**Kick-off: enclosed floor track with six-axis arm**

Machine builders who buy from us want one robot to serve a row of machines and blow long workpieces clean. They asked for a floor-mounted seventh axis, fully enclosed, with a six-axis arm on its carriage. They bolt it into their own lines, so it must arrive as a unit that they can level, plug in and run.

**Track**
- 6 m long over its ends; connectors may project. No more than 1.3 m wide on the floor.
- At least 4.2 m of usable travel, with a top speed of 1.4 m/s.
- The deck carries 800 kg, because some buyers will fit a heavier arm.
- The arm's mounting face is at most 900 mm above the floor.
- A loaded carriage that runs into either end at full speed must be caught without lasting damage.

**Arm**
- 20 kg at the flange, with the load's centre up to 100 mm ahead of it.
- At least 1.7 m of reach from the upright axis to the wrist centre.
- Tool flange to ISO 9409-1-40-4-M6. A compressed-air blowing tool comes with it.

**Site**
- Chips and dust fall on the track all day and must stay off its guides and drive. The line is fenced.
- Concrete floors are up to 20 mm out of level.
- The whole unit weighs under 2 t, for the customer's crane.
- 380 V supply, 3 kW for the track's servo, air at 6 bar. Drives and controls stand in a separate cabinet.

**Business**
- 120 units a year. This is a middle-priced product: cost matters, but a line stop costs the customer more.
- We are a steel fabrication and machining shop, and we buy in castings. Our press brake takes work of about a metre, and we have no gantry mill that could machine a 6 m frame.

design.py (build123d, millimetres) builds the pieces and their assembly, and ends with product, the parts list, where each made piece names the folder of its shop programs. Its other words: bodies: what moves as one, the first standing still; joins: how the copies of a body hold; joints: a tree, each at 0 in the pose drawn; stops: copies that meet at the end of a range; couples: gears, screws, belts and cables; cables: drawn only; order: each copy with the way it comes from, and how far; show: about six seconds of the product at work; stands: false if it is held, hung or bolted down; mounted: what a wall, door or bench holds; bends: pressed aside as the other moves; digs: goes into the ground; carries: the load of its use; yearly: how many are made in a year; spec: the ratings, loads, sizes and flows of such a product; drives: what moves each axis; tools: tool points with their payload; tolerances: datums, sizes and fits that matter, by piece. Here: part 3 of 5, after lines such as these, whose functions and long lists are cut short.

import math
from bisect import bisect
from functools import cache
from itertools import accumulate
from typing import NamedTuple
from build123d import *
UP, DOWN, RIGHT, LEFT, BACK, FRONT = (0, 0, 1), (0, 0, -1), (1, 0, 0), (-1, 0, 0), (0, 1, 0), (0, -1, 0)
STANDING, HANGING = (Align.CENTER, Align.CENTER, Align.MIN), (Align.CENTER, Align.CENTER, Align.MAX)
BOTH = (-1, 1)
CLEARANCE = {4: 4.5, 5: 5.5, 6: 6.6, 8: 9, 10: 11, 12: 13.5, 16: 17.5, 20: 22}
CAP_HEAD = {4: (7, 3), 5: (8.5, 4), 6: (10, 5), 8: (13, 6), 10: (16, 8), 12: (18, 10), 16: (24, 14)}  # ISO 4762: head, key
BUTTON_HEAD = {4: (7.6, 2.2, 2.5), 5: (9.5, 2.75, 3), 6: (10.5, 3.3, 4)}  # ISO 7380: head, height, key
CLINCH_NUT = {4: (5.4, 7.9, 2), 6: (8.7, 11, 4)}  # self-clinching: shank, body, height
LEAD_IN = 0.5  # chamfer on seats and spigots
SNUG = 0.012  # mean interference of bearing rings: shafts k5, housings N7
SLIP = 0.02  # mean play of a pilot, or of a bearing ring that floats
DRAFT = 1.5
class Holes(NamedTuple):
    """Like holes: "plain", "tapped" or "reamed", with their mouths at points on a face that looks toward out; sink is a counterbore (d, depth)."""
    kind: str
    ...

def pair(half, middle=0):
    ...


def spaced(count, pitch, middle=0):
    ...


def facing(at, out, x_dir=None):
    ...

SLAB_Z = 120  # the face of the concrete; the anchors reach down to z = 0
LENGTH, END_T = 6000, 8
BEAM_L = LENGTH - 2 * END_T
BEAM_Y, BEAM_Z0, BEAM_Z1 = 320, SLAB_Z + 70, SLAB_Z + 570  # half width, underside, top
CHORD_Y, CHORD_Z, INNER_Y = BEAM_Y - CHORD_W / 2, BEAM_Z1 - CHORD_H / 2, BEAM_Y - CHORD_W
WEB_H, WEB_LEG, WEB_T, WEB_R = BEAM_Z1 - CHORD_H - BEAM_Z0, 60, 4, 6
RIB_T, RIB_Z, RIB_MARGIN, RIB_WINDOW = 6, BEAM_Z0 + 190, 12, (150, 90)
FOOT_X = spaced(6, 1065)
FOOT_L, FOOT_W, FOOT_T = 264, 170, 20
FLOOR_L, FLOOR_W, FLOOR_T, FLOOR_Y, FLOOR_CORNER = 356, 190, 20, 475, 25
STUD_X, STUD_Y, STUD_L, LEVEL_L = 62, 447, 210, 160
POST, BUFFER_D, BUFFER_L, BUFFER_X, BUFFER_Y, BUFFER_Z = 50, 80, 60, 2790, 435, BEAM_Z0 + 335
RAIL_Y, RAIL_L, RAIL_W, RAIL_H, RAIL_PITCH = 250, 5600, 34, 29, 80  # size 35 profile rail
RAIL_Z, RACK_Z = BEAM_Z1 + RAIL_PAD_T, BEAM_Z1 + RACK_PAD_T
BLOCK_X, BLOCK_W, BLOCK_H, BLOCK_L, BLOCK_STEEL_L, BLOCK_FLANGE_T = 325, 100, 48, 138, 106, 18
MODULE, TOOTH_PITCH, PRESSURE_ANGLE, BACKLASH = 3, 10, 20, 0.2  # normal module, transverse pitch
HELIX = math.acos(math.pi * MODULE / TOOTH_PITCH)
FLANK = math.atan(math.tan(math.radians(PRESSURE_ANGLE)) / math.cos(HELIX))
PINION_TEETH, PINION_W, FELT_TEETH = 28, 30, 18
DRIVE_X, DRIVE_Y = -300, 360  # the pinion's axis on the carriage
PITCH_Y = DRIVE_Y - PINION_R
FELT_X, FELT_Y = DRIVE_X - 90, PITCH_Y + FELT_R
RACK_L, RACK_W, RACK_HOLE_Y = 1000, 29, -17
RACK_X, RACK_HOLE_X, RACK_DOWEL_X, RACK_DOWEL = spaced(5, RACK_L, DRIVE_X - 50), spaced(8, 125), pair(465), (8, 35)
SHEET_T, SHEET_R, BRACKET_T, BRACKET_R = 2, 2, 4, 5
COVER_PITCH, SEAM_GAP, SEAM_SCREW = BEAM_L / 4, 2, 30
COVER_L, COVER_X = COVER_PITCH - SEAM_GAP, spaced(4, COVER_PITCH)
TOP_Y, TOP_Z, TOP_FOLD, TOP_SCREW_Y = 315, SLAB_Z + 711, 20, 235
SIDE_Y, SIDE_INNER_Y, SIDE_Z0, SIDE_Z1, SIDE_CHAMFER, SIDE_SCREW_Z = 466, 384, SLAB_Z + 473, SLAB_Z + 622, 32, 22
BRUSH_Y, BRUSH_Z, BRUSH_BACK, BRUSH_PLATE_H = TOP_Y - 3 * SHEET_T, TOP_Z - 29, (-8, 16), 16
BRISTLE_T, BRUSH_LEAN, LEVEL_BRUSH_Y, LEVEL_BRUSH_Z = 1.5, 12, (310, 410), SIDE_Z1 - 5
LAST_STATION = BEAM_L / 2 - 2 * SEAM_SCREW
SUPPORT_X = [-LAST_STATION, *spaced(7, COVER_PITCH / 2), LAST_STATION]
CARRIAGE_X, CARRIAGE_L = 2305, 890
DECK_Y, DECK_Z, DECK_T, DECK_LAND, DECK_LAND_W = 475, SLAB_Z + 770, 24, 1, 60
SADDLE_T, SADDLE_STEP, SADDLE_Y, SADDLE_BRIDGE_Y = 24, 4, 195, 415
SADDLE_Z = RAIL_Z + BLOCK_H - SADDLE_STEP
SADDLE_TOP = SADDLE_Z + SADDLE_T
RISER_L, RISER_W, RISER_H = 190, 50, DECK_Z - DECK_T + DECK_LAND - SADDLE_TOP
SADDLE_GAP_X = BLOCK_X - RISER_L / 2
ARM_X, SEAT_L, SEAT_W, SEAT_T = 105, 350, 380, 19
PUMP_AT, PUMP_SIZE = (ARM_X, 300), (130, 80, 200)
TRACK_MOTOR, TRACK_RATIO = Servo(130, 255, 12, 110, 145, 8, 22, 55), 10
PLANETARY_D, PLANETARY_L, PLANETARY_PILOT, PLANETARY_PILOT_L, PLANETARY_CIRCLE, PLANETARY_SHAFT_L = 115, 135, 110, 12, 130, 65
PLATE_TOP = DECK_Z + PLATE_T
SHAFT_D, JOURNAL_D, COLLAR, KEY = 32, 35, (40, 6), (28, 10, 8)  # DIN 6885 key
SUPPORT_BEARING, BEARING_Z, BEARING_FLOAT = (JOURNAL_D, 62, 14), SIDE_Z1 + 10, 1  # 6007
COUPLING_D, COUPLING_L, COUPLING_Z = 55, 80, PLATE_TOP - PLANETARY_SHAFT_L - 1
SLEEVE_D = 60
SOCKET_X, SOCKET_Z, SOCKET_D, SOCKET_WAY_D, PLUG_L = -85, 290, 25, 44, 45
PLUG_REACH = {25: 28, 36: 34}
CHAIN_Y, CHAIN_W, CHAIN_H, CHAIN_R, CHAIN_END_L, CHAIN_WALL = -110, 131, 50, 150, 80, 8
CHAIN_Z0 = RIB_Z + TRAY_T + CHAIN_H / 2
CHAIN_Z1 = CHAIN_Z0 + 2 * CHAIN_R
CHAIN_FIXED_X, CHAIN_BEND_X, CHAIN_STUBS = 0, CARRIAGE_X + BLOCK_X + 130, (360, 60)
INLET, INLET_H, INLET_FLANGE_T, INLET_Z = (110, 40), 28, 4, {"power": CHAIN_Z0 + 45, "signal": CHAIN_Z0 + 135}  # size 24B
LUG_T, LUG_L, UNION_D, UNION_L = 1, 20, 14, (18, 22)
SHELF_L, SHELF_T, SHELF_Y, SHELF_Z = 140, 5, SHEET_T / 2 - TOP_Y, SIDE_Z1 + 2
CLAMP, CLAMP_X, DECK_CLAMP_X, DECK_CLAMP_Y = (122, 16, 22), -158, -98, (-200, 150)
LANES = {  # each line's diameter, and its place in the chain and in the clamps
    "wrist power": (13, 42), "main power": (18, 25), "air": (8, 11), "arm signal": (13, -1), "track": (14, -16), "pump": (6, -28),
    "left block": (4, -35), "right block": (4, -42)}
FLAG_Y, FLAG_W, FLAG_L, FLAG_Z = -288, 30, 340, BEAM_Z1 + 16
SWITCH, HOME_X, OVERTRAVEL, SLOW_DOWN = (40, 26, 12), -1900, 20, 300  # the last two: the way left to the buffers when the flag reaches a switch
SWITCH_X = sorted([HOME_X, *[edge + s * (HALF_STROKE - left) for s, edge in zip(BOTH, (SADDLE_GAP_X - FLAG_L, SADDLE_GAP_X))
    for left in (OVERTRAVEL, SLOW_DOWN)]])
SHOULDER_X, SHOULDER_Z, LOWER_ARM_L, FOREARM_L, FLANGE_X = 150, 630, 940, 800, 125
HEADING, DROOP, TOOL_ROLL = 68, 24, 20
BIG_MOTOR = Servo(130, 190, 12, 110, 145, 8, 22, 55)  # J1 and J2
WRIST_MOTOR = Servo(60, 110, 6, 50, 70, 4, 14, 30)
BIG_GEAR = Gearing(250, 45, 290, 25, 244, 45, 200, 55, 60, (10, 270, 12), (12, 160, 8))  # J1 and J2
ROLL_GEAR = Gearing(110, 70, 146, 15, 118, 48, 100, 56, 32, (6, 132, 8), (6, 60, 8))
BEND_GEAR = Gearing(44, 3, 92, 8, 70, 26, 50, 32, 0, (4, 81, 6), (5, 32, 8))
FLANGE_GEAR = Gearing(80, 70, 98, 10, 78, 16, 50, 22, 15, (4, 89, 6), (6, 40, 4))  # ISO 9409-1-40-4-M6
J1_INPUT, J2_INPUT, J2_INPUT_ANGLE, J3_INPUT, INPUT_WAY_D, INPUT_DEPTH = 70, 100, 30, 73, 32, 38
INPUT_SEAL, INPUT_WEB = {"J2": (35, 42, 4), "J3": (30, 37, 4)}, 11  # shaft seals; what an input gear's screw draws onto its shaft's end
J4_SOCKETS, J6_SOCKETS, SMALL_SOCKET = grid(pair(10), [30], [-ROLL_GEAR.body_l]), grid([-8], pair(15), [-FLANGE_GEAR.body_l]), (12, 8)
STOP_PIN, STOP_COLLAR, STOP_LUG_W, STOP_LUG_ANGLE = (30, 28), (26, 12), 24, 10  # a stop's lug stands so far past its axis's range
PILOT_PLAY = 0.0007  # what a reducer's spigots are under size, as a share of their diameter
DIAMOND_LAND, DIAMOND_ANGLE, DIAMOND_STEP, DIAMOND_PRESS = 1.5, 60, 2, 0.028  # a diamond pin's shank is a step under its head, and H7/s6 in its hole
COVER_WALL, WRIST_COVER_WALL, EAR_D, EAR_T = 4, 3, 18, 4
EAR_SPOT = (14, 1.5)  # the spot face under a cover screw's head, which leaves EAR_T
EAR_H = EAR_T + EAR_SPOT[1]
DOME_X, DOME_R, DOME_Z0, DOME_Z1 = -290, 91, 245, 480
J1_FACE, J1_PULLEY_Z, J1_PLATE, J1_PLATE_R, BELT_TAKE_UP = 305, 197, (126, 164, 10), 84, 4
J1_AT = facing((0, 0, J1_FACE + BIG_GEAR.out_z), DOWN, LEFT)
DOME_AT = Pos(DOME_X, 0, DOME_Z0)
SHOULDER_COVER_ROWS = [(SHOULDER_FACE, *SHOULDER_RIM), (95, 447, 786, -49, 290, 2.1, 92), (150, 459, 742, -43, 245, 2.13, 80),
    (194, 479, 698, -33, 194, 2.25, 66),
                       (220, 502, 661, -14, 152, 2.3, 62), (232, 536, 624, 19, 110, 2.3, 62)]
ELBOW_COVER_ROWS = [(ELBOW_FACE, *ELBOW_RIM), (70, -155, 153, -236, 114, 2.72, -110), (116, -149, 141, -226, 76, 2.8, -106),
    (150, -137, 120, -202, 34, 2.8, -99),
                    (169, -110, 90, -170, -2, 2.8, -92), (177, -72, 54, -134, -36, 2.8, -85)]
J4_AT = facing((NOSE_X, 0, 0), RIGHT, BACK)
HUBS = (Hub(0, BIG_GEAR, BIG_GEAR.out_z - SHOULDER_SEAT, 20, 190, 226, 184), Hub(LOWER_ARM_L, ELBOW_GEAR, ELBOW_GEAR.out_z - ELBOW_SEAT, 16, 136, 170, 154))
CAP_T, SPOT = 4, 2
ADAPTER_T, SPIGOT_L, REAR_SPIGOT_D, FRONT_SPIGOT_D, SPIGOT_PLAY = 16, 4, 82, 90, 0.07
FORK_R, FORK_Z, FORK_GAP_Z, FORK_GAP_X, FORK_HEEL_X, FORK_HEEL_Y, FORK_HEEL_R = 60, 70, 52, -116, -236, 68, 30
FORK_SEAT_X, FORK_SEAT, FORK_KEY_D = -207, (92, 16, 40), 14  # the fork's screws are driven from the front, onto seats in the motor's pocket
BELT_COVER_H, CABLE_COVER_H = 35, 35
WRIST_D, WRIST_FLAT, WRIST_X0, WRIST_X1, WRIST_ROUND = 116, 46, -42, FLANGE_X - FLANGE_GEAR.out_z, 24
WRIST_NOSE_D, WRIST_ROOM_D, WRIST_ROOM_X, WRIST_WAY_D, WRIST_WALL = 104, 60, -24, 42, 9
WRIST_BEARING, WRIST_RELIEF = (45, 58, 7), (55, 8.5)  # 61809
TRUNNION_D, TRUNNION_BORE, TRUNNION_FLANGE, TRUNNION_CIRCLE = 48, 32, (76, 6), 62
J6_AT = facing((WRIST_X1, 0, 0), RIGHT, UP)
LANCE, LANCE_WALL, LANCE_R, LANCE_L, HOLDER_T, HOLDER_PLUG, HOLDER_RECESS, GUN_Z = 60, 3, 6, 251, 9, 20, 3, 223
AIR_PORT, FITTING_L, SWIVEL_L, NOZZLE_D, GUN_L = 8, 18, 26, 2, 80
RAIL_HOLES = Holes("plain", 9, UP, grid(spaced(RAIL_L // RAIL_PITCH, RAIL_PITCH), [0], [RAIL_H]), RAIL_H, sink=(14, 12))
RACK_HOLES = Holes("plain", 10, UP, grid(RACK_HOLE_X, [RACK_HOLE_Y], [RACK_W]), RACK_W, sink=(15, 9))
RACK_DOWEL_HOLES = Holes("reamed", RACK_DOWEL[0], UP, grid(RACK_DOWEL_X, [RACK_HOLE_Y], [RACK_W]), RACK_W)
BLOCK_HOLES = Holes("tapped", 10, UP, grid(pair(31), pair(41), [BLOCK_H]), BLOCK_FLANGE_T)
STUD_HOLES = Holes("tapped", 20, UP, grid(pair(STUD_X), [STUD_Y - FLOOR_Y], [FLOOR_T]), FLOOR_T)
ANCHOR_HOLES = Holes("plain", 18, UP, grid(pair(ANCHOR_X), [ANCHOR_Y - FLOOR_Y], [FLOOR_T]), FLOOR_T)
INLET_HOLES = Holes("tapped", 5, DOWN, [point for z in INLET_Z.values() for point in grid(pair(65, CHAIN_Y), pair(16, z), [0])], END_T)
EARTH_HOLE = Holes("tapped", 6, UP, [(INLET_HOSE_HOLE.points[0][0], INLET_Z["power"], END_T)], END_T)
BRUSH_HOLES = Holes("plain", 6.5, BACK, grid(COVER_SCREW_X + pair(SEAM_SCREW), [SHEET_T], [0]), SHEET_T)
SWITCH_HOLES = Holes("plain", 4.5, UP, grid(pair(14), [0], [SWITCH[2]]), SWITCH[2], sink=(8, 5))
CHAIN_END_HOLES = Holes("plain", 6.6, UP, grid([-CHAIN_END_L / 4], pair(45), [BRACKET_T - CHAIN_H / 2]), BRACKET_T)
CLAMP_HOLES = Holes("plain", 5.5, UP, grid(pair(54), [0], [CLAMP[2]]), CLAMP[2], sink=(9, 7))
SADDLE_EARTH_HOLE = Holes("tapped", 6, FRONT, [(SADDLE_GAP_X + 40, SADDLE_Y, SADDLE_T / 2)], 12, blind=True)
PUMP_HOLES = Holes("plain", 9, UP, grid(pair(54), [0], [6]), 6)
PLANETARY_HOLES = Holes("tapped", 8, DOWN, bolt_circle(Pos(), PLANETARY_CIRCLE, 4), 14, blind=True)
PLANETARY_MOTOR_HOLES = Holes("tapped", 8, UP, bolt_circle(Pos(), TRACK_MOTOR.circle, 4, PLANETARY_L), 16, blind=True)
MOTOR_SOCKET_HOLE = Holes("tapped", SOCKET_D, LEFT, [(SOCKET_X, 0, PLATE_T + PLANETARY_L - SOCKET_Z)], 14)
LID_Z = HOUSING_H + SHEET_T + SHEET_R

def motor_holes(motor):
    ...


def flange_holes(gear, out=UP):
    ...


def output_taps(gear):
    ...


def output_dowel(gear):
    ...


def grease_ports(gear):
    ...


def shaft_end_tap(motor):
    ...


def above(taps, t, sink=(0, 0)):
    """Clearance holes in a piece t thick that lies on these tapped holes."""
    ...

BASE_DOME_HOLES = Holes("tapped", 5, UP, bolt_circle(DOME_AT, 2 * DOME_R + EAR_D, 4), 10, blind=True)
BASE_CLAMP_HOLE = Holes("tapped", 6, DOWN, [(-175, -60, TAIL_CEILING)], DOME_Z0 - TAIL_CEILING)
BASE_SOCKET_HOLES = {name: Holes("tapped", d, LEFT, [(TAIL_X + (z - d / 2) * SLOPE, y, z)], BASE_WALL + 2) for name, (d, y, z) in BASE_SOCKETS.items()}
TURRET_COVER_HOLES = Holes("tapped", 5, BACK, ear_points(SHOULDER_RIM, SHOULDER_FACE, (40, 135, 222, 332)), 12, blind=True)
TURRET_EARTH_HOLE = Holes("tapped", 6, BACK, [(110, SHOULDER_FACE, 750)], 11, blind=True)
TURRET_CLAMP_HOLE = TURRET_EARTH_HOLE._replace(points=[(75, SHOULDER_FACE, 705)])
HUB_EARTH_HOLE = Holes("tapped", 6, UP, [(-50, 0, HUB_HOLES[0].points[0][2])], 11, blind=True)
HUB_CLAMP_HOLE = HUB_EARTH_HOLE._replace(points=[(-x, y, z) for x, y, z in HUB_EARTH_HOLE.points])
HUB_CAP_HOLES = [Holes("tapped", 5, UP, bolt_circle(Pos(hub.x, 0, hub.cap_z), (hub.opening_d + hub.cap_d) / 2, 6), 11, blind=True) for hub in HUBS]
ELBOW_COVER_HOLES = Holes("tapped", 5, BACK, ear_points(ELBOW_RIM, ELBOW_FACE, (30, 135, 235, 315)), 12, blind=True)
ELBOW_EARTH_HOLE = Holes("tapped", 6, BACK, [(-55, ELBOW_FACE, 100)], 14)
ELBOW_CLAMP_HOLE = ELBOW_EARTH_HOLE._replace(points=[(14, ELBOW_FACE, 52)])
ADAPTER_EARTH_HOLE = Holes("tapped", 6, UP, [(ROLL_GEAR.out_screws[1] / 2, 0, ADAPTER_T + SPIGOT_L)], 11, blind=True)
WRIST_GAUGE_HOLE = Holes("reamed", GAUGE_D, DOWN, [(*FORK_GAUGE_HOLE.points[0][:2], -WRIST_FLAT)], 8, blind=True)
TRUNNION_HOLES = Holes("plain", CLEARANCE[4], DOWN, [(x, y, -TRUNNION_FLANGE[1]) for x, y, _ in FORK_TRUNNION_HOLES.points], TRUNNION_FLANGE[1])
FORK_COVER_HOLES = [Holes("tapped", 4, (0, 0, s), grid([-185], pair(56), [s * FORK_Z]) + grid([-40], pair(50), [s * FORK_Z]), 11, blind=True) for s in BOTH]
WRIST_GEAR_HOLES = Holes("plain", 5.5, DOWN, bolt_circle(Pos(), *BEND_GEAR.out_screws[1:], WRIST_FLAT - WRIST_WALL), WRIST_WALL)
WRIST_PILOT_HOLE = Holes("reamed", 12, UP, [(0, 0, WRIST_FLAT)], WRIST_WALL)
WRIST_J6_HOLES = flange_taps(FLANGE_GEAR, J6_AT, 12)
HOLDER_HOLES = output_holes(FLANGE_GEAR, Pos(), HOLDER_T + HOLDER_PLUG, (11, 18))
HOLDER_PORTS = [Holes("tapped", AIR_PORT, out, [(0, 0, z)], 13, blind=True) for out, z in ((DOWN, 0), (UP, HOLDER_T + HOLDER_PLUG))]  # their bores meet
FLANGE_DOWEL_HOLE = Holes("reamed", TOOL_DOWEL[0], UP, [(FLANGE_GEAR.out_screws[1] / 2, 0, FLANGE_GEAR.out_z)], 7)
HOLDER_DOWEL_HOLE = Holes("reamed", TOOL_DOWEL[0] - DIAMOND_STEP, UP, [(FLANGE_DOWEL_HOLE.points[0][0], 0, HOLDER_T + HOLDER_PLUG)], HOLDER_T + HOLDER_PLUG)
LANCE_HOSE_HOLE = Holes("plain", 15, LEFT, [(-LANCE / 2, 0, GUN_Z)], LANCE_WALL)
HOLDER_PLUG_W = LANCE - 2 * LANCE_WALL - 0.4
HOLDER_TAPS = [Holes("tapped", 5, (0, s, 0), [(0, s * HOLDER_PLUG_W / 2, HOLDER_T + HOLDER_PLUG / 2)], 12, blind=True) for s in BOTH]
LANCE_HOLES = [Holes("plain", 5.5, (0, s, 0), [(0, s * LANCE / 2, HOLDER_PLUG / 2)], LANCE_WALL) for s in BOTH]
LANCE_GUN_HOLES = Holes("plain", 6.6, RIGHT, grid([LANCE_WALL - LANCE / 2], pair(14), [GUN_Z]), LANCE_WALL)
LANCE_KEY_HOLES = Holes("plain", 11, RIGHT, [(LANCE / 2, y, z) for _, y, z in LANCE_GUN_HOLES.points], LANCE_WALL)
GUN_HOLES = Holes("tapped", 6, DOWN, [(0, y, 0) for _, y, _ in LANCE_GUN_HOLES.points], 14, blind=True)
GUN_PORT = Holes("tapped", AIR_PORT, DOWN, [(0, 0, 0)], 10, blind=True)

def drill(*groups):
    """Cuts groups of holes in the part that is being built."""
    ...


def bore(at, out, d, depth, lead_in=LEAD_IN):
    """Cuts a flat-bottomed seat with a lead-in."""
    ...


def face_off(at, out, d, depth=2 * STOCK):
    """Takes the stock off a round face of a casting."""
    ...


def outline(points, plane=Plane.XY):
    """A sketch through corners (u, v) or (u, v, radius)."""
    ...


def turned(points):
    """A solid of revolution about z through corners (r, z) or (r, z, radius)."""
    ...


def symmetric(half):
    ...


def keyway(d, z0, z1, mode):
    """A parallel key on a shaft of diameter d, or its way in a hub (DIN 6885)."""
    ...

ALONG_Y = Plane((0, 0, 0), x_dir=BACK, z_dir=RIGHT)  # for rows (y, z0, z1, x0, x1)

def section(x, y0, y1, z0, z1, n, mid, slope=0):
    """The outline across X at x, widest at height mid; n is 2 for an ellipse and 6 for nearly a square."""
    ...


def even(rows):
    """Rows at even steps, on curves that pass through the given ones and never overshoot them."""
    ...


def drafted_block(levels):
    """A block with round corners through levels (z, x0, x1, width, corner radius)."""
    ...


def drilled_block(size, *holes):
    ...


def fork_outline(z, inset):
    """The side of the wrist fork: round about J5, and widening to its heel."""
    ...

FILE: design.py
def make_wrist_body():
    length = WRIST_X1 - WRIST_X0
    with BuildPart() as part:
        with Locations(J6_AT):
            add(turned([(0, 0), (WRIST_NOSE_D / 2, 0), (WRIST_D / 2, FORK_R - WRIST_X1), (WRIST_D / 2, -length, WRIST_ROUND), (0, -length)]))
        for s in BOTH:
            face_off((0, 0, s * WRIST_FLAT), (0, 0, s), 2 * length, WRIST_D / 2)
        bore(J6_AT.position, RIGHT, FLANGE_GEAR.body_d, FLANGE_GEAR.body_l + 1)
        bore(J6_AT.position, RIGHT, WRIST_ROOM_D, WRIST_X1 - WRIST_ROOM_X, 0)
        bore((0, 0, -WRIST_FLAT), DOWN, WRIST_BEARING[1] - SNUG, WRIST_BEARING[2])
        bore((0, 0, -WRIST_FLAT), DOWN, *WRIST_RELIEF, 0)
        bore((0, 0, -WRIST_FLAT), DOWN, WRIST_WAY_D, 2 * WRIST_FLAT - WRIST_WALL, 0)
        drill(WRIST_GEAR_HOLES, WRIST_PILOT_HOLE, WRIST_J6_HOLES, WRIST_GAUGE_HOLE)
    return part.part


TRUNNION_L, TRUNNION_R = FORK_Z - WRIST_FLAT + WRIST_BEARING[2] + LEAD_IN, (WRIST_BEARING[0] - SLIP) / 2
TRUNNION_SHOULDER = FORK_Z - WRIST_FLAT - BEARING_FLOAT  # shuts the floating bearing into its seat
TRUNNION_PROFILE = [  # from the bearing's end outward
    (TRUNNION_R - LEAD_IN, TRUNNION_L), (TRUNNION_R, TRUNNION_L - LEAD_IN), (TRUNNION_R, TRUNNION_SHOULDER),
    *[((TRUNNION_D - SLIP) / 2, z) for z in (TRUNNION_SHOULDER, 0)], (TRUNNION_FLANGE[0] / 2, 0)]


def make_trunnion():
    """A hollow stub axle, piloted in the fork; it slides into the wrist's bearing, so that no force goes through the reducer."""
    r, (flange_d, flange_t) = TRUNNION_BORE / 2, TRUNNION_FLANGE
    with BuildPart() as part:
        add(turned([(r, TRUNNION_L), *TRUNNION_PROFILE, (flange_d / 2, -flange_t), (r, -flange_t)]))
        drill(TRUNNION_HOLES)
    return part.part


def make_lance_holder():
    with BuildPart() as part:
        with BuildSketch(Plane.XY.offset(-HOLDER_RECESS)):
            RectangleRounded(LANCE, LANCE, LANCE_R)
        extrude(amount=HOLDER_RECESS + HOLDER_T)
        with BuildSketch(Plane.XY.offset(HOLDER_T)):
            RectangleRounded(HOLDER_PLUG_W, HOLDER_PLUG_W, LANCE_R)
        extrude(amount=HOLDER_PLUG)
        bore((0, 0, -HOLDER_RECESS), DOWN, FLANGE_GEAR.out_d, HOLDER_RECESS)
        drill(HOLDER_HOLES, *HOLDER_PORTS, HOLDER_DOWEL_HOLE, *HOLDER_TAPS)
    return part.part


def make_lance():
    with BuildPart() as part:
        with BuildSketch():
            RectangleRounded(LANCE, LANCE, LANCE_R)
            RectangleRounded(LANCE - 2 * LANCE_WALL, LANCE - 2 * LANCE_WALL, LANCE_R - LANCE_WALL, mode=Mode.SUBTRACT)
        extrude(amount=LANCE_L)
        drill(*LANCE_HOLES, LANCE_GUN_HOLES, LANCE_KEY_HOLES, LANCE_HOSE_HOLE)
    return part.part


# ======== Arm covers
def ear_holes(taps):
    return above(taps, EAR_H, EAR_SPOT)


def ears(taps):
    """A cover's screw tabs, each reaching in to its wall."""
    middle = sum((Vector(p) for p in taps.points), Vector()) / len(taps.points)
    with BuildPart() as part:
        for point in taps.points:
            with BuildSketch(Plane(point, x_dir=middle - Vector(point), z_dir=taps.out)), Locations((EAR_D / 2, 0)):
                SlotCenterToCenter(EAR_D, EAR_D)
            extrude(amount=EAR_H, taper=DRAFT)
    return part.part


def bell(wall=0):
    """The J1 motor dome's outside or, with wall, the room in it."""
    r, top = DOME_R - wall, DOME_Z1 - DOME_Z0 - wall
    return DOME_AT * turned([(0, 0), (r, 0), (r - 4.5, top, r - 16), (0, top)])


def dome(rows, wall=0):
    """A motor cover's outside or, with wall, the room in it."""
    rows, wires = even(rows), []
    for k, (y, z0, z1, x0, x1, n, mid) in enumerate(rows):
        drop = wall * k / (len(rows) - 1)
        inset = wall - 0.4 * drop
        wires.append(ALONG_Y * section(y - drop, z0 + inset, z1 - inset, x0 + inset, x1 - inset, n, mid))
    return Solid.make_loft(wires)


def motor_cover(skin, room, taps):
    with BuildPart() as part:
        add(skin)
        add(ears(taps))
        add(room, mode=Mode.SUBTRACT)
        drill(ear_holes(taps))
    return part.part


def make_motor_dome():
    return motor_cover(bell(), bell(COVER_WALL), BASE_DOME_HOLES)


def make_shoulder_cover():
    return motor_cover(dome(SHOULDER_COVER_ROWS), dome(SHOULDER_COVER_ROWS, COVER_WALL), TURRET_COVER_HOLES)


def make_elbow_cover():
    return motor_cover(dome(ELBOW_COVER_ROWS), dome(ELBOW_COVER_ROWS, COVER_WALL), ELBOW_COVER_HOLES)


def hub_cap(hub, taps):
    with BuildPart() as part:
        with Locations((hub.x, 0, hub.cap_z)):
            Cylinder(hub.cap_d / 2, CAP_T, align=STANDING)
        drill(above(taps, CAP_T))
    return part.part


def make_shoulder_cap():
    return hub_cap(HUBS[0], HUB_CAP_HOLES[0])


def make_elbow_cap():
    return hub_cap(HUBS[1], HUB_CAP_HOLES[1])


def wrist_cover_holes(taps, height):
    return above(taps, height, (8.5, height - 12))


def wrist_cover(taps, height):
    s = taps.out[2]
    with BuildPart() as room:
        extrude(fork_outline(s * FORK_Z, 2 + WRIST_COVER_WALL), height - WRIST_COVER_WALL, taps.out)
        fillet(room.edges().group_by(Axis((0, 0, 0), taps.out))[-1], 10 - WRIST_COVER_WALL)
        with Locations(*taps.points):
            Cylinder(8, 2 * height, mode=Mode.SUBTRACT)
    with BuildPart() as part:
        extrude(fork_outline(s * FORK_Z, 2), height, taps.out)
        fillet(part.edges().group_by(Axis((0, 0, 0), taps.out))[-1], 10)
        add(room.part, mode=Mode.SUBTRACT)
        drill(wrist_cover_holes(taps, height))
    return part.part


def make_belt_cover():
    return wrist_cover(FORK_COVER_HOLES[1], BELT_COVER_H)


def make_cable_cover():
    return wrist_cover(FORK_COVER_HOLES[0], CABLE_COVER_H)


# ======== Standard parts
def hexagon(across_flats, z0, z1, mode=Mode.ADD):
    with BuildSketch(Plane.XY.offset(z0)) as sketch:
        RegularPolygon(across_flats / 2, 6, major_radius=False)
    extrude(sketch.sketch, z1 - z0, mode=mode)


def shank(d, length):
    return [(0, -length), (d / 2 - 0.6, -length), (d / 2, 0.6 - length), (d / 2, 0)]


@cache
def cap_screw(d, length):
    head, key = CAP_HEAD[d]
    with BuildPart() as part:
        add(turned([*shank(d, length), (head / 2, 0), (head / 2, 0.9 * d), (head / 2 - 0.1 * d, d), (0, d)]))
        hexagon(key, 0.45 * d, d, Mode.SUBTRACT)
    return part.part


@cache
def button_screw(d, length):
    head, height, key = BUTTON_HEAD[d]
    with BuildPart() as part:
        add(turned([*shank(d, length), (head / 2, 0), (head / 2, height, 0.8 * height), (0, height)]))
        hexagon(key, 0.4 * height, height, Mode.SUBTRACT)
    return part.part


def make_foot_stud():
    with BuildPart() as part:
        add(turned([*shank(20, STUD_L), (0, 0)]))
    return part.part


def set_screw(d, length):
    with BuildPart() as part:
        add(turned([*shank(d, length), (0, 0)]))
        hexagon(d / 2, -0.6 * d, 0, Mode.SUBTRACT)
    return part.part


def make_foot_nut():
    with BuildPart() as part:
        hexagon(30, 0, 18)
        add(turned([(10, 0), (15, 0), (18, 2.4), (18, 15.6), (15, 18), (10, 18)]), mode=Mode.INTERSECT)
    return part.part


def make_anchor():
    tip = -FLOOR_T - SLAB_Z
    with BuildPart() as part:
        add(turned([(0, tip), (8, tip), (6, tip + 14), (8.5, tip + 14), (8.5, tip + 40), (8, tip + 40), (8, 0), (20, 0), (20, 3), (8, 3), (8, 30), (0, 30)]))
        hexagon(24, 3, 18)
    return part.part


def ring(bore_d, d, height):
    with BuildPart() as part:
        Cylinder(d / 2, height, align=STANDING)
        Hole(bore_d / 2)
    return part.part


def bearing_ring(bearing, inner):
    bore_d, d, width = bearing
    r = (2 * bore_d + d) / 6 + 0.03 * (not inner)
    seat = (bore_d if inner else d) / 2
    with BuildPart() as part:
        add(turned([(seat, 0), (r, 0), (r, width / 4), (r + 2, width / 2), (r, 3 * width / 4), (r, width), (seat, width)]))
    return part.part


def dowel(d, length):
    with BuildPart() as part:
        Cylinder(d / 2, length, align=STANDING)
        chamfer(part.edges().filter_by(GeomType.CIRCLE), d / 10)
    return part.part


def diamond_pin(d, length, head_l):
    """Clocks a flange that its pilot centres: the head bears on two lands across the flange's radius, and the shank is pressed to its shoulder"""
    slope = math.tan(math.radians(DIAMOND_ANGLE / 2))
    tip = (math.sqrt(d ** 2 - DIAMOND_LAND ** 2) + DIAMOND_LAND / slope) / 2
    side, head, shank = tip * slope, (d - SLIP) / 2, (d - DIAMOND_STEP + DIAMOND_PRESS) / 2
    with BuildPart() as part:
        add(turned([(0, 0), (head - LEAD_IN, 0), (head, 2 * LEAD_IN), (head, head_l), (shank, head_l), (shank, length - LEAD_IN), (shank - LEAD_IN, length),
            (0, length)]))
        with BuildSketch():
            Circle(d)
            Polygon((side, 0), (0, tip), (-side, 0), (0, -tip), mode=Mode.SUBTRACT)
        extrude(amount=head_l, mode=Mode.SUBTRACT)
    return part.part


def lock_nut():
    with BuildPart() as part:
        hexagon(10, 0, 7)
        add(turned([(3, 0), (5, 0), (6, 0.8), (6, 4.4), (5, 5.2), (4.7, 5.2), (4, 7), (3, 7)]), mode=Mode.INTERSECT)
    return part.part


def clinch_nut(d):
    neck, outside, height = CLINCH_NUT[d]
    with BuildPart() as part:
        add(turned([(d / 2, -0.9), (neck / 2, -0.9), (neck / 2, 0), (outside / 2, 0), (outside / 2, height), (d / 2, height)]))
    return part.part


def grommet(d, length):
    """A rubber sleeve with a lip, a little larger than its hole."""
    r, inside = d / 2 + 0.2, d / 2 - 1.5
    with BuildPart() as part:
        add(turned([(inside, -length), (r, -length), (r, 0), (r + 2, 0), (r + 2, 2), (inside, 2, 1)]))
    return part.part


def hose_union():
    head, tail = UNION_L
    with BuildPart() as part:
        add(turned([*shank(UNION_D, tail), (8, 0), (8, head, 1), (0, head)]))
        hexagon(19, 0, 6)
        Hole(3)
    return part.part


def air_fitting(length):
    """A push-in fitting for the arm's air hose."""
    with BuildPart() as part:
        add(turned([*shank(AIR_PORT, AIR_PORT), (5.5, 0), (5.5, length, 1), (0, length)]))
        hexagon(12, 0, 3.5)
        Hole(2)
    return part.part


def make_shaft_key():
    with BuildPart() as part:
        with BuildSketch(Plane.YZ):
            SlotOverall(*KEY[:2], rotation=90)
        extrude(amount=KEY[2])
    return part.part


# ======== Bought units of the track
def rail_section(play=0):
    w, h = RAIL_W / 2 + play, RAIL_H + play
    return outline(symmetric([(w - 1, 0), (w, 1), (w, 8), (w - 5, 12), (w - 5, 16), (w, 21), (w, h - 4), (w - 4, h)]), Plane.YZ)


def make_rail():
    with BuildPart() as part:
        extrude(rail_section(), RAIL_L / 2, both=True)
        drill(RAIL_HOLES)
    return part.part


def make_guide_block():
    flange = BLOCK_H - BLOCK_FLANGE_T
    with BuildPart() as part:
        extrude(outline(symmetric([(35, 7.5), (35, flange), (BLOCK_W / 2, flange), (BLOCK_W / 2, BLOCK_H)]), Plane.YZ), BLOCK_STEEL_L / 2, both=True)
        extrude(outline(symmetric([(34, 7.5), (34, BLOCK_H - 1, 4)]), Plane.YZ), BLOCK_L / 2, both=True)  # end caps and seals
        extrude(rail_section(0.03), BLOCK_L, both=True, mode=Mode.SUBTRACT)
        drill(BLOCK_HOLES)
    return part.part


def make_rack():
    lean, root = RACK_W * math.tan(HELIX), -1.25 * MODULE
    half = lambda y: (TOOTH_PITCH - BACKLASH) / 4 - y * math.tan(FLANK)
    teeth = [(x - lean / 2 + s * half(y), y) for x in spaced(RACK_L // TOOTH_PITCH + 4, TOOTH_PITCH)
        for s, y in ((-1, root), (-1, MODULE), (1, MODULE), (1, root))]
    with BuildPart() as part:
        extrude(outline([*teeth, (teeth[-1][0], MODULE - RACK_W), (teeth[0][0], MODULE - RACK_W)]), math.hypot(lean, RACK_W),
            (math.sin(HELIX), 0, math.cos(HELIX)))
        Box(RACK_L, 4 * RACK_W, 4 * RACK_W, mode=Mode.INTERSECT)
        chamfer(part.edges().filter_by(Axis.X).group_by(Axis.Y)[0], 1)
        drill(RACK_HOLES, RACK_DOWEL_HOLES)
    return part.part


def helical_wheel(teeth, width, bore_d):
    """Stands on z = 0, with a tooth gap toward -y at half its height."""
    r = teeth * TOOTH_PITCH / math.tau
    base, twist = r * math.cos(FLANK), width * math.tan(HELIX) / r
    involute = lambda radius: math.tan(a := math.acos(min(base / radius, 1))) - a
    half = lambda radius: (TOOTH_PITCH - BACKLASH) / (4 * r) + involute(r) - involute(radius)
    spot = lambda k, s, radius: Vector(radius, 0).rotate(Axis.Z, math.degrees((k + 0.5) * math.tau / teeth - twist / 2 + s * half(radius)) - 90)
    flank, root = (base, (base + r) / 2, r, r + MODULE / 2, r + MODULE), r - 1.25 * MODULE
    edges = []
    for k in range(teeth):
        for s in BOTH:
            edges += [Edge.make_line(spot(k, s, root), spot(k, s, base)), Edge.make_spline([spot(k, s, radius) for radius in flank])]
        edges += [Edge.make_line(spot(k, -1, flank[-1]), spot(k, 1, flank[-1])), Edge.make_line(spot(k, 1, root), spot(k + 1, -1, root))]
    with BuildPart() as part:
        add(Solid.extrude_linear_with_rotation(Face(Wire.combine(edges, 1e-6)[0]), (0, 0, 0), (0, 0, width), math.degrees(twist)))
        Hole(bore_d / 2)
    return part.part


def make_pinion():
    return helical_wheel(PINION_TEETH, PINION_W, SLEEVE_D)


def make_felt_pinion():
    return helical_wheel(FELT_TEETH, PINION_W, 12.1)


PINION_Z = RACK_Z + (RACK_W - PINION_W) / 2


def make_felt_axle():
    low, high = PINION_Z - SADDLE_Z - 0.1, PINION_Z + PINION_W - SADDLE_Z + 0.1
    with BuildPart() as part:
        add(turned([(0, low - 3), (11, low - 3), (11, low), (6, low), (6, high), (8, high), (8, 0), (4, 0), (4, 12), (0, 12)]))
        hexagon(19, -6, 0)
    return part.part


def make_clamping_sleeve():
    with BuildPart() as part:
        add(ring(JOURNAL_D, SLEEVE_D, 20))
        with PolarLocations((JOURNAL_D + SLEEVE_D) / 4, 8, 22.5):
            Cylinder(5, 6, align=HANGING)
        Box(SLEEVE_D, 1.5, SLEEVE_D, align=(Align.MIN, Align.CENTER, Align.CENTER), mode=Mode.SUBTRACT)
    return part.part


def make_coupling():
    with BuildPart() as part:
        Cylinder(COUPLING_D / 2, COUPLING_L)
        Hole(SHAFT_D / 2)
        keyway(SHAFT_D, *pair(COUPLING_L / 2), Mode.SUBTRACT)
        Box(COUPLING_D, 2, COUPLING_L, align=(Align.MAX, Align.CENTER, Align.CENTER), mode=Mode.SUBTRACT)
        with Locations(*[facing((-21.5, 8, z), BACK) for z in spaced(4, 19)]):
            Cylinder(4.8, COUPLING_D, align=STANDING, mode=Mode.SUBTRACT)
            Cylinder(4.2, 5, align=STANDING)
    return part.part


def make_planetary_case():
    with BuildPart() as part:
        add(turned([(0, -PLANETARY_PILOT_L), (PLANETARY_PILOT / 2, -PLANETARY_PILOT_L), (PLANETARY_PILOT / 2, 0), (PLANETARY_D / 2 - 1, 0),
            (PLANETARY_D / 2 - 1, PLANETARY_L), (0, PLANETARY_L)]))
        for z, size, t in ((0, PLANETARY_D, 22), (PLANETARY_L - 30, TRACK_MOTOR.frame, 30)):
            with BuildSketch(Plane.XY.offset(z)):
                RectangleRounded(size, size, 20)
            extrude(amount=t)
        add(planetary_carrier(0.05), mode=Mode.SUBTRACT)
        bore((0, 0, PLANETARY_L), UP, TRACK_MOTOR.pilot, 7)
        bore((0, 0, PLANETARY_L), UP, 44.1, 70, 0)
        drill(PLANETARY_HOLES, PLANETARY_MOTOR_HOLES)
    return part.part


def planetary_carrier(play=0):
    return turned([(0, -13), (22 + play, -13), (22 + play, 30 - play), (45 + play, 30 - play), (45 + play, 65 + play), (0, 65 + play)])


def make_planetary_output():
    with BuildPart() as part:
        add(planetary_carrier())
        Cylinder(SHAFT_D / 2, PLANETARY_SHAFT_L, align=HANGING)
        keyway(SHAFT_D, 3 - PLANETARY_SHAFT_L, -22, Mode.ADD)
    return part.part


def hub_on(motor, d, z0, z1):
    """A hub on a motor's keyed shaft, in the motor's coordinates."""
    with BuildPart() as part:
        with Locations((0, 0, z0)):
            Cylinder(d / 2, z1 - z0, align=STANDING)
        Cylinder(motor.shaft_d / 2, motor.shaft_l, align=STANDING, mode=Mode.SUBTRACT)
        keyway(motor.shaft_d, 0, motor.shaft_l, Mode.SUBTRACT)
    return part.part


def make_planetary_input():
    with BuildPart() as part:
        add(hub_on(TRACK_MOTOR, 44, 12, 69.9))
        Box(44, 1.5, 40, align=(Align.MAX, Align.CENTER, Align.MIN), mode=Mode.SUBTRACT)
        with Locations(facing((-16.5, 5, 22), BACK)):
            Cylinder(4.8, 44, align=STANDING, mode=Mode.SUBTRACT)
            Cylinder(4.2, 2.5, align=STANDING)
    return part.part


def input_gear(motor, gear, stand_off, seal):
    """Its ground hub runs in the reducer's seal; stand_off is the way from the motor's flange to the reducer's."""
    tip = stand_off - gear.body_l + INPUT_DEPTH - 0.5
    with BuildPart() as part:
        add(hub_on(motor, seal[0], 10, tip))
        chamfer(part.edges().group_by(Axis.Z)[-1], 1)
        drill(Holes("plain", CLEARANCE[6], UP, [(0, 0, tip)], tip - motor.shaft_l, sink=(11, tip - motor.shaft_l - INPUT_WEB)))
    return part.part


def shaft_seal(shaft_d, d, width):
    lip, r = shaft_d / 2 - 0.3, d / 2 + 0.1
    with BuildPart() as part:
        add(turned([(lip + 1, 0), (r, 0), (r, width), (lip + 1, width), (lip, 0.75 * width)]))
    return part.part


ENCODER_L = 35  # the cap over a large motor's encoder


def socket_at(motor, side):
    """Where the power (1) and encoder (-1) plugs stand on a motor's rear shoulder."""
    return (0, side * 0.4 * motor.frame, ENCODER_L * motor.frame / 130 - motor.length)


def rotor_core(motor, play=0):
    r, end = motor.frame / 4 + play, socket_at(motor, 1)[2] + 12 - play
    return turned([(0, 6), (motor.shaft_d / 2 + play, 6), (motor.shaft_d / 2 + play, play - 20), (r, play - 20), (r, end), (0, end)])


def servo_stator(motor, sockets=BOTH):
    """Housing with brake, encoder and sockets; its flange face is z = 0 and the shaft points up."""
    shoulder = socket_at(motor, 1)[2]
    with BuildPart() as part:
        Box(motor.frame, motor.frame, -shoulder, align=HANGING)
        Cylinder(motor.circle / 2 + motor.screw + 1, -shoulder, align=HANGING, mode=Mode.INTERSECT)
        with BuildSketch(Plane.XY.offset(-motor.flange_t)), PolarLocations(motor.circle / 2 + 10, 4, 45):
            SlotCenterToCenter(20, 2 * motor.screw)
        extrude(amount=shoulder, mode=Mode.SUBTRACT)
        add(turned([(0, 0), (0.3 * motor.frame, 0), (0.3 * motor.frame, -motor.length, 4), (0, -motor.length)]))
        Cylinder(motor.pilot / 2, motor.flange_t / 2 - 1, align=STANDING)
        for side in sockets:
            with Locations(socket_at(motor, side)):
                Cylinder(0.08 * motor.frame, 0.08 * motor.frame, align=HANGING)
        add(rotor_core(motor, 0.04), mode=Mode.SUBTRACT)
        drill(motor_holes(motor))
    return part.part


def make_track_motor():
    """Its one socket, for power, brake and encoder, faces the plug's way in the housing."""
    with BuildPart() as part:
        add(servo_stator(TRACK_MOTOR, sockets=()))
        with Locations(facing(MOTOR_SOCKET_HOLE.points[0], LEFT)):
            Cylinder(SOCKET_D / 2 + 4, -SOCKET_X - TRACK_MOTOR.frame / 2, align=HANGING)
        drill(MOTOR_SOCKET_HOLE)
    return part.part


def servo_rotor(motor):
    with BuildPart() as part:
        add(rotor_core(motor))
        Cylinder(motor.shaft_d / 2, motor.shaft_l, align=STANDING)
        keyway(motor.shaft_d, motor.shaft_l / 2, motor.shaft_l - 2, Mode.ADD)
        drill(shaft_end_tap(motor))
    return part.part


def carrier(gear, play=0):
    """A reducer's output member, with the collar on which its main bearings run."""
    r, back = gear.out_d * (1 - PILOT_PLAY) / 2 + play, max(INPUT_DEPTH - gear.body_l, -gear.body_l / 2) if gear.bore else 6
    low, high = back + 2 - play, gear.flange_t + 2 + play
    return turned([(0, back - play), (r, back - play), (r, low), (r + 2, low), (r + 2, high), (r, high), (r, gear.out_z), (0, gear.out_z)])


def gear_case(gear, input_offset=0, seal=None):
    with BuildPart() as part:
        Cylinder(gear.body_d * (1 - PILOT_PLAY) / 2, gear.body_l, align=HANGING)
        Cylinder(gear.flange_d / 2, gear.flange_t, align=STANDING)
        Cylinder(gear.nose_d * (1 - PILOT_PLAY) / 2, gear.nose_z, align=STANDING)
        add(carrier(gear, 0.04), mode=Mode.SUBTRACT)
        Hole((gear.bore or WRIST_MOTOR.shaft_d + 0.08) / 2)
        if input_offset:
            bore((input_offset, 0, -gear.body_l), DOWN, seal[0] + 1, INPUT_DEPTH, 0)
            bore((input_offset, 0, -gear.body_l), DOWN, *seal[1:])
        drill(flange_holes(gear))
    return part.part

def actuator_case(gear, sockets, *holes):
    """Gear, motor, brake and encoder in one, with a socket for the motor and one for the other two."""
    with BuildPart() as part:
        add(gear_case(gear))
        with Locations(*sockets):
            Cylinder(SMALL_SOCKET[0] / 2, SMALL_SOCKET[1], align=HANGING)
        drill(*holes)
    return part.part


def gear_output(gear, *holes):
    with BuildPart() as part:
        add(carrier(gear))
        if gear.bore:
            Hole(gear.bore / 2)
        else:
            with Locations((0, 0, gear.out_z)):
                Cylinder(WRIST_PILOT_HOLE.d / 2, SPIGOT_L, align=STANDING)
        drill(output_taps(gear), *holes)
    return part.part


def cycloid_output(gear):
    return gear_output(gear, output_dowel(gear), grease_ports(gear))


def make_tool_flange():
    with BuildPart() as part:
        add(gear_output(FLANGE_GEAR))
        bore((0, 0, FLANGE_GEAR.out_z), UP, FLANGE_GEAR.out_d / 2, SPIGOT_L)
        drill(FLANGE_DOWEL_HOLE)
    return part.part


J1_SHAFT_END, J1_NECK_END = J1_AT.position.Z - J1_PULLEY_Z + 2, J1_AT.position.Z - J1_PULLEY_Z - 36


def j1_input(play=0):
    r, end = BIG_MOTOR.shaft_d / 2 + play, INPUT_DEPTH - BIG_GEAR.body_l + 0.5 - 20 * play
    return turned([(0, end), (r + 3, end), (r + 3, 20 + play), (r, 20 + play), (r, J1_SHAFT_END), (0, J1_SHAFT_END)])


def make_j1_reducer_carrier():
    with BuildPart() as part:
        add(cycloid_output(BIG_GEAR))
        with Locations((J1_INPUT, 0, 0)):
            Cylinder(INPUT_WAY_D / 2 - 1, J1_NECK_END, align=STANDING)
            add(j1_input(0.04), mode=Mode.SUBTRACT)
    return part.part


def make_j1_reducer_input():
    with BuildPart() as part:
        add(j1_input())
        keyway(BIG_MOTOR.shaft_d, J1_SHAFT_END - 28, J1_SHAFT_END - 2, Mode.ADD)
    return part.part


def make_j5_reducer_input():
    r, end = WRIST_MOTOR.shaft_d / 2, BEND_GEAR.flange_t - WRIST_MOTOR.shaft_l
    with BuildPart() as part:
        add(turned([(0, end), (r, end), (r, 5.9), (0, 5.9)]))
        keyway(WRIST_MOTOR.shaft_d, end + 2, end + 15, Mode.ADD)
    return part.part


def pulley_r(belt):
    return belt.teeth * belt.pitch / math.tau - belt.t / 2


def timing_pulley(belt, bore_d, flanged):
    """Only the motor's pulley has flanges: the belt is hung on it first, and slid sideways onto the other."""
    r, width = pulley_r(belt), belt.width + 4
    with BuildPart() as part:
        Cylinder(r, width, align=STANDING)
        if flanged:
            with Locations((0, 0, 0), (0, 0, width - 1.5)):
                Cylinder(r + belt.t + 1, 1.5, align=STANDING)
        Hole(bore_d / 2)
        keyway(bore_d, 0, width, Mode.SUBTRACT)
        Box(r - 4, 1.5, width, align=(Align.MAX, Align.CENTER, Align.MIN), mode=Mode.SUBTRACT)
    return part.part


def timing_belt(belt, centres):
    with BuildPart() as part:
        with BuildSketch(Plane.XY.offset(2)), Locations((centres / 2, 0)):
            SlotCenterToCenter(centres, 2 * (pulley_r(belt) + belt.t))
            SlotCenterToCenter(centres, 2 * pulley_r(belt), mode=Mode.SUBTRACT)
        extrude(amount=belt.width)
    return part.part


def make_buffer():
    with BuildPart() as part:
        add(turned([*shank(12, 20), (BUFFER_D / 2, 0), (BUFFER_D / 2, BUFFER_L, 10), (0, BUFFER_L)]))
    return part.part


def stop_pin(hole):
    (d, length), (collar_d, collar_l) = STOP_PIN, STOP_COLLAR
    with BuildPart() as part:
        add(turned([*shank(hole.d, hole.depth - 2), (collar_d / 2, 0), (collar_d / 2, collar_l), (d / 2, collar_l), (d / 2, length, 5), (0, length)]))
        hexagon(8, length - 8, length, Mode.SUBTRACT)
    return part.part


def make_brush_strip():
    """Hangs from the cover supports and leans out over the rack's teeth; its tips stand on the level brush, 11 mm in from that one's edge."""
    (low, high), tip = BRUSH_BACK, LEVEL_BRUSH_Z + BRISTLE_T / 2 - BRUSH_Z
    lean = (low - tip) * math.tan(math.radians(BRUSH_LEAN))
    with BuildPart() as part:
        extrude(outline([(0, high), (0, low), (lean, tip), (lean + BRISTLE_T, tip), (BRISTLE_T, low), (SHEET_T, low), (SHEET_T, high)], Plane.YZ),
            COVER_L / 2, both=True)
        drill(BRUSH_HOLES)
    return part.part


def swept_brush_strip(side, shelf=0):
    """A brush strip at the carriage, less the bristles that the saddle and the cable shelf bend aside"""
    with BuildPart() as part:
        add(make_brush_strip())
        for x, more in zip(pair(BLOCK_X, CARRIAGE_X - COVER_X[-1]), (shelf, 0)):
            with Locations((side * (x + more / 2), 0, SADDLE_TOP + 2 - BRUSH_Z)):
                Box(RISER_L + 16 + more, RISER_W, RISER_H, align=HANGING, mode=Mode.SUBTRACT)
    return part.part


def make_level_brush_strip():
    """Its spring back clips on a side cover's edge, and holds the bristles' roots well back from the shafts that part them."""
    half, z, (tip, root) = SHEET_T / 2, LEVEL_BRUSH_Z - SIDE_Z1 + SHEET_T / 2, (y - SIDE_INNER_Y for y in LEVEL_BRUSH_Y)
    low, high = pair(BRISTLE_T / 2, z)
    clip = [(root, -half - 1), (-1, -half - 1), (-1, half + 1), (10, half + 1), (10, half), (0, half), (0, -half), (root + 4, -half)]
    with BuildPart() as part:
        extrude(outline([*clip, (root + 4, low), (tip, low), (tip, high), (root, high)], Plane.YZ), COVER_L / 2, both=True)
    return part.part


def make_parted_brush_strip():
    """The level brush strip at the drive, less the bristles that the pinions' shafts bend aside"""
    with BuildPart() as part:
        add(make_level_brush_strip())
        with Locations(*[(CARRIAGE_X - COVER_X[-1] + x, -4, 0) for x in (DRIVE_X, FELT_X)]):
            Box(JOURNAL_D + 4, RISER_H, TOP_FOLD, align=(Align.CENTER, Align.MAX, Align.CENTER), mode=Mode.SUBTRACT)
    return part.part


def make_chain_end():
    with BuildPart() as part:
        Box(CHAIN_END_L, CHAIN_W, CHAIN_H)
        with Locations((0, 0, BRACKET_T)):
            Box(CHAIN_END_L, CHAIN_W - 2 * CHAIN_WALL, CHAIN_H, mode=Mode.SUBTRACT)
        drill(CHAIN_END_HOLES)
    return part.part


def make_chain_bend():
    """The links that stand in the chain's bend; the straight runs change in length, and are drawn among the cables"""
    inner, outer = pair(CHAIN_H / 2, CHAIN_R)
    with BuildPart() as part:
        with BuildSketch(Plane.XZ) as band:
            Circle(outer)
            Circle(inner, mode=Mode.SUBTRACT)
            split(bisect_by=Plane.YZ)
            for z, length in zip(pair(CHAIN_R), CHAIN_STUBS):
                with Locations((0, z)):
                    Rectangle(length, CHAIN_H, align=(Align.MAX, Align.CENTER))
        extrude(amount=CHAIN_W / 2, both=True)
        extrude(band.sketch, CHAIN_W / 2 - CHAIN_WALL, both=True, mode=Mode.SUBTRACT)
        with BuildSketch(Plane.XZ):
            for r in (inner + 3, outer - 3):
                with PolarLocations(r, 9, -90, 180, endpoint=True):
                    Rectangle(4, 20)
        extrude(amount=CHAIN_W / 2, both=True)
    return part.part


def make_earth_lug():
    with BuildPart() as part:
        add(ring(6.4, 12, LUG_T))
        with Locations((9, 0, 0)):
            Box(8, 5, LUG_T, align=STANDING)
        with Locations(facing((10, 0, 3.2), RIGHT)):
            Cylinder(3, LUG_L - 10, align=STANDING)
    return part.part


def make_cable_clamp():
    with BuildPart() as part:
        add(drilled_block(CLAMP, CLAMP_HOLES))
        for d, offset in LANES.values():
            bore((-offset, CLAMP[1] / 2, CLAMP[2] / 2), BACK, d, CLAMP[1], 0)
    return part.part


def harness_clamp(name):
    _, d, height = HARNESS_CLAMPS[name]
    with BuildPart() as part:
        add(turned([*shank(6, 9), (0, 0)]))
        hexagon(10, 0, height)
        with Locations(facing((0, 0, height), RIGHT)):
            Cylinder(d / 2 + 3, 16)
            Cylinder(d / 2, 16, mode=Mode.SUBTRACT)
    return part.part


def make_limit_switch():
    return drilled_block(SWITCH, SWITCH_HOLES)


def make_inlet_connector():
    """A bulkhead housing: the cabinet's hood latches on it outside the beam."""
    with BuildPart() as part:
        add(drafted_block([(0, -72, 72, 48, 4), (INLET_FLANGE_T, -72, 72, 48, 4)]))
        add(drafted_block([(INLET_FLANGE_T, -59, 59, 44, 5), (INLET_H, -59, 59, 44, 5)]))
        Box(INLET[0] - 6, INLET[1] - 6, END_T, align=HANGING)
        drill(Holes("plain", 5.5, UP, [(x - CHAIN_Y, y - INLET_Z["power"], INLET_FLANGE_T) for x, y, _ in INLET_HOLES.points[:4]], INLET_FLANGE_T))
    return part.part


def make_grease_pump():
    length, width, height = PUMP_SIZE
    with BuildPart() as part:
        add(drilled_block((length, width, PUMP_HOLES.depth), PUMP_HOLES))
        Box(width + 6, width, 0.45 * height, align=STANDING)
        add(turned([(0, 0), (width / 2 - 2, 0), (width / 2 - 2, height, 8), (0, height)]))
    return part.part


def angled_plug(thread):
    """Turns its cable toward +x."""
    r, reach = thread / 2 + 3, PLUG_REACH[thread]
    with BuildPart() as part:
        add(turned([*shank(thread, 12), (r, 0), (r, reach + r, 6), (0, reach + r)]))
        hexagon(2 * r + 2, 0, 5)
        with Locations(facing((0, 0, reach), RIGHT)):
            Cylinder(r - 2, PLUG_L, align=STANDING)
    return part.part


def make_blow_gun():
    with BuildPart() as part:
        add(drafted_block([(0, -22, 22, 44, 5), (42, -22, 22, 44, 5)]))
        add(turned([(0, 42), (17, 42), (17, 54), (27, 54), (27, 68), (16, 68), (8, GUN_L), (0, GUN_L)]))
        drill(GUN_HOLES, GUN_PORT, Holes("plain", NOZZLE_D, DOWN, GUN_PORT.points, GUN_L, sink=(5, GUN_L - 6)))
    return part.part


def make_fork_plug():
    r = FORK_KEY_D / 2 + 0.2
    with BuildPart() as part:
        add(turned([(0, 0), (r - 1.5, 0), (r - 1.5, -8), (r - 0.8, -8), (r, -7), (r, 0), (r + 1.5, 0), (r + 1.5, 1.5, 1), (0, 1.5)]))
    return part.part


def make_lance_plug():
    with BuildPart() as part:
        for size, radius, height in ((LANCE, LANCE_R, 4), (LANCE - 2 * LANCE_WALL, LANCE_R, -10)):
            with BuildSketch():
                RectangleRounded(size, size, radius)
            extrude(amount=height)
    return part.part


# ======== Where each copy stands, body by body
def in_holes(places, *groups, lift=0):
    """The places of the screws in these holes of a piece that stands at places."""
    return [place * facing(Vector(point) + Vector(holes.out) * (lift - holes.sink[1]), holes.out) for place in places for holes in groups
        for point in holes.points]


def in_output(place, gear):
    """The place of the dowel whose head is shut in between the link and the floor of its hole, in the output of a reducer at place."""
    hole = output_dowel(gear)
    return place * Pos(hole.points[0]) * Pos(0, 0, -hole.depth - hole.run_out)


def behind_holes(places, *groups, more=0):
    """The places of the nuts at the far end of these holes, or so much more beyond it."""
    return [place * Pos(0, 0, -holes.depth - more) * Rot(180, 0, 0) for holes in groups for place in in_holes(places, holes)]


def earthing(title):
    return {f"{title} earth {name}": [EARTH_LUGS[title] * Pos(0, 0, k * LUG_T)] for k, name in enumerate(("lug", "washer", "screw"))}


def clamping(title):
    name = f"{title} harness clamp"
    return {name: [HARNESS_CLAMPS[name][0]]}


def dowel_and_plugs(axis, gear, place):
    """What stands in the output of the cycloidal reducer at place."""
    return {f"{axis} dowel": [in_output(place, gear)], f"{axis} grease plug": in_holes([place], grease_ports(gear))}


def input_screw(motor, place):
    return [place * Pos(0, 0, motor.shaft_l + INPUT_WEB)]


SIDES = (Rot(0, 0, 180), Pos())  # front, rear
ACROSS = facing((0, 0, 0), RIGHT, BACK)  # a flat piece, stood across the track
FEET = [Pos(x, 0, 0) * side for side in SIDES for x in FOOT_X]
FLOOR_PLATES = [foot * Pos(0, FLOOR_Y, SLAB_Z) for foot in FEET]
CHORDS = [side * Pos(0, CHORD_Y, CHORD_Z) for side in SIDES]
RAILS = [Pos(0, y, RAIL_Z) for y in pair(RAIL_Y)]
RACKS = [Pos(x, PITCH_Y, RACK_Z) for x in RACK_X]
INLET_PLATE = Pos(-LENGTH / 2, 0, 0) * ACROSS
TOP_COVERS = [Pos(x, 0, TOP_Z) for x in COVER_X]
UNDERSIDES = [Pos(x, 0, BEAM_Z0) for x in COVER_X]
BRUSHES = [Pos(x, 0, BRUSH_Z) * side * Pos(0, BRUSH_Y, 0) for x in COVER_X for side in SIDES]
BRUSH_PLATES, BRUSH_ENDS = ([side * facing((x, BRUSH_Y + SHEET_T, BRUSH_Z), BACK, RIGHT) for side in SIDES for x in row]
    for row in (SUPPORT_X[1:-1], pair(LAST_STATION + SEAM_SCREW)))
SIDE_COVERS = [side * Pos(x, SIDE_Y, CHORD_Z) for side in SIDES for x in COVER_X]
LEVEL_BRUSHES = [cover * Pos(0, SIDE_INNER_Y - SIDE_Y, SIDE_Z1 - CHORD_Z - SHEET_T / 2) for cover in SIDE_COVERS]
SUPPORTS = [Pos(x, 0, CHORD_Z) for x in SUPPORT_X]
SWITCHES = [Pos(x, FLAG_Y, BEAM_Z1) for x in SWITCH_X]
POSTS = [facing((s * BEAM_L / 2, y, BUFFER_Z), (-s, 0, 0), UP) for s in BOTH for y in pair(BUFFER_Y)]
CORNERS = [facing((s * BEAM_L / 2, t * BEAM_Y, 0), (0, 0, -s * t), (-s, 0, 0)) for t in BOTH for s in BOTH]  # between a web and an end plate
CHAIN_ANCHOR = Pos(CHAIN_FIXED_X, CHAIN_Y, CHAIN_Z0)

CARRIAGE = Pos(CARRIAGE_X, 0, 0)
DECK = CARRIAGE * Pos(0, 0, DECK_Z)
CABLE_SADDLE, DRIVE_SADDLE = (CARRIAGE * side * Pos(0, 0, SADDLE_Z) for side in SIDES)
SIDE_PLATES = [DECK * side * facing((0, DECK_Y, 0), BACK, LEFT) for side in SIDES]
CHAIN_BRACKET = CARRIAGE * Pos(BLOCK_X, -SADDLE_Y, SADDLE_Z + SADDLE_T / 2)
CHAIN_HEAD = CARRIAGE * Pos(BLOCK_X, CHAIN_Y, CHAIN_Z1) * Rot(180, 0, 0)
FLAG, SHELF = (CARRIAGE * Pos(-s * SADDLE_GAP_X, y, SADDLE_Z + SADDLE_T / 2) * side for s, y, side in zip(BOTH, (FLAG_Y, SHELF_Y), SIDES))
CLAMPS = [CARRIAGE * Pos(CLAMP_X, SHELF_Y, SHELF_Z + SHELF_T), *[DECK * Pos(DECK_CLAMP_X, y, -DECK_T) * Rot(180, 0, 0) for y in DECK_CLAMP_Y]]
DRIVE = CARRIAGE * Pos(DRIVE_X, DRIVE_Y, 0)
BEARING_SEAT, HOUSING, PLANETARY = (DRIVE * Pos(0, 0, z) for z in (BEARING_Z, DECK_Z, PLATE_TOP))
LID = HOUSING * Pos(0, 0, LID_Z)
TRACK_MOTOR_AT = PLANETARY * facing((0, 0, PLANETARY_L), DOWN, RIGHT)
PUMP = DECK * Pos(*PUMP_AT)

BASE = DECK * Pos(ARM_X, 0, SEAT_T)
TURRET = BASE * Rot(0, 0, HEADING)
LOWER_ARM = TURRET * facing((SHOULDER_X, 0, SHOULDER_Z), FRONT, UP)
ELBOW = TURRET * Pos(SHOULDER_X, 0, SHOULDER_Z + LOWER_ARM_L) * Rot(0, DROOP, 0)
ADAPTER = ELBOW * J4_AT * Pos(0, 0, ROLL_GEAR.out_z)
TUBE = ADAPTER * Pos(0, 0, ADAPTER_T)
FORK = ELBOW * facing((FOREARM_L, 0, 0), BACK, RIGHT)
WRIST = FORK * Rot(0, 0, -DROOP)
TOOL = WRIST * J6_AT * Rot(0, 0, TOOL_ROLL) * Pos(0, 0, FLANGE_GEAR.out_z)
LANCE_AT = TOOL * Pos(0, 0, HOLDER_T)
GUN = LANCE_AT * facing((-LANCE / 2, 0, GUN_Z), LEFT, UP)
BASE_PLUGS = dict(zip(("Base connector", "Wrist connector", "Signal connector", "Base union"), BASE_SOCKET_HOLES.values()))
EARTH_LUGS = {title: place * facing(hole.points[0], hole.out, tail) for title, place, hole, tail in (  # each on a spot that is masked from paint
    ("Frame", INLET_PLATE, EARTH_HOLE, FRONT), ("Carriage", CABLE_SADDLE, SADDLE_EARTH_HOLE, LEFT), ("Turret", TURRET, TURRET_EARTH_HOLE, LEFT),
    ("Lower arm", LOWER_ARM, HUB_EARTH_HOLE, BACK), ("Elbow", ELBOW, ELBOW_EARTH_HOLE, RIGHT), ("Forearm", ADAPTER, ADAPTER_EARTH_HOLE, (-1, 2, 0)))}
HARNESS_CLAMPS = {f"{title} harness clamp": (place * facing(hole.points[0], hole.out, along), d, height) for title, place, hole, along, d, height in (
    ("Base", BASE, BASE_CLAMP_HOLE, RIGHT, 38, 65), ("Turret", TURRET, TURRET_CLAMP_HOLE, RIGHT, 32, 65),
    ("Lower arm", LOWER_ARM, HUB_CLAMP_HOLE, RIGHT, 32, 28), ("Elbow", ELBOW, ELBOW_CLAMP_HOLE, (1, 0, 4), 26, 48))}

PLACES = {
    "frame": {
        "Floor plate": FLOOR_PLATES,
        "Anchor": in_holes(FLOOR_PLATES, ANCHOR_HOLES),
        "Foot stud": in_holes(FLOOR_PLATES, STUD_HOLES, lift=STUD_L - FLOOR_T + 1),
        "Stud nut": in_holes(FLOOR_PLATES, STUD_HOLES),
        "Levelling screw": [foot * Pos(0, STUD_Y, SLAB_Z + FLOOR_T + LEVEL_L) for foot in FEET],
        "Foot nut": [foot * Pos(x, STUD_Y, BEAM_Z0 + FOOT_T) for foot in FEET for x in spaced(3, STUD_X)],
        "Cross rib": [Pos(x - RIB_T / 2, 0, 0) * ACROSS for x in FOOT_X],
        "Chain tray": [Pos(0, CHAIN_Y, RIB_Z)],
        "Beam web": [side * facing((0, BEAM_Y, BEAM_Z0 + WEB_H / 2), FRONT, RIGHT) for side in SIDES],
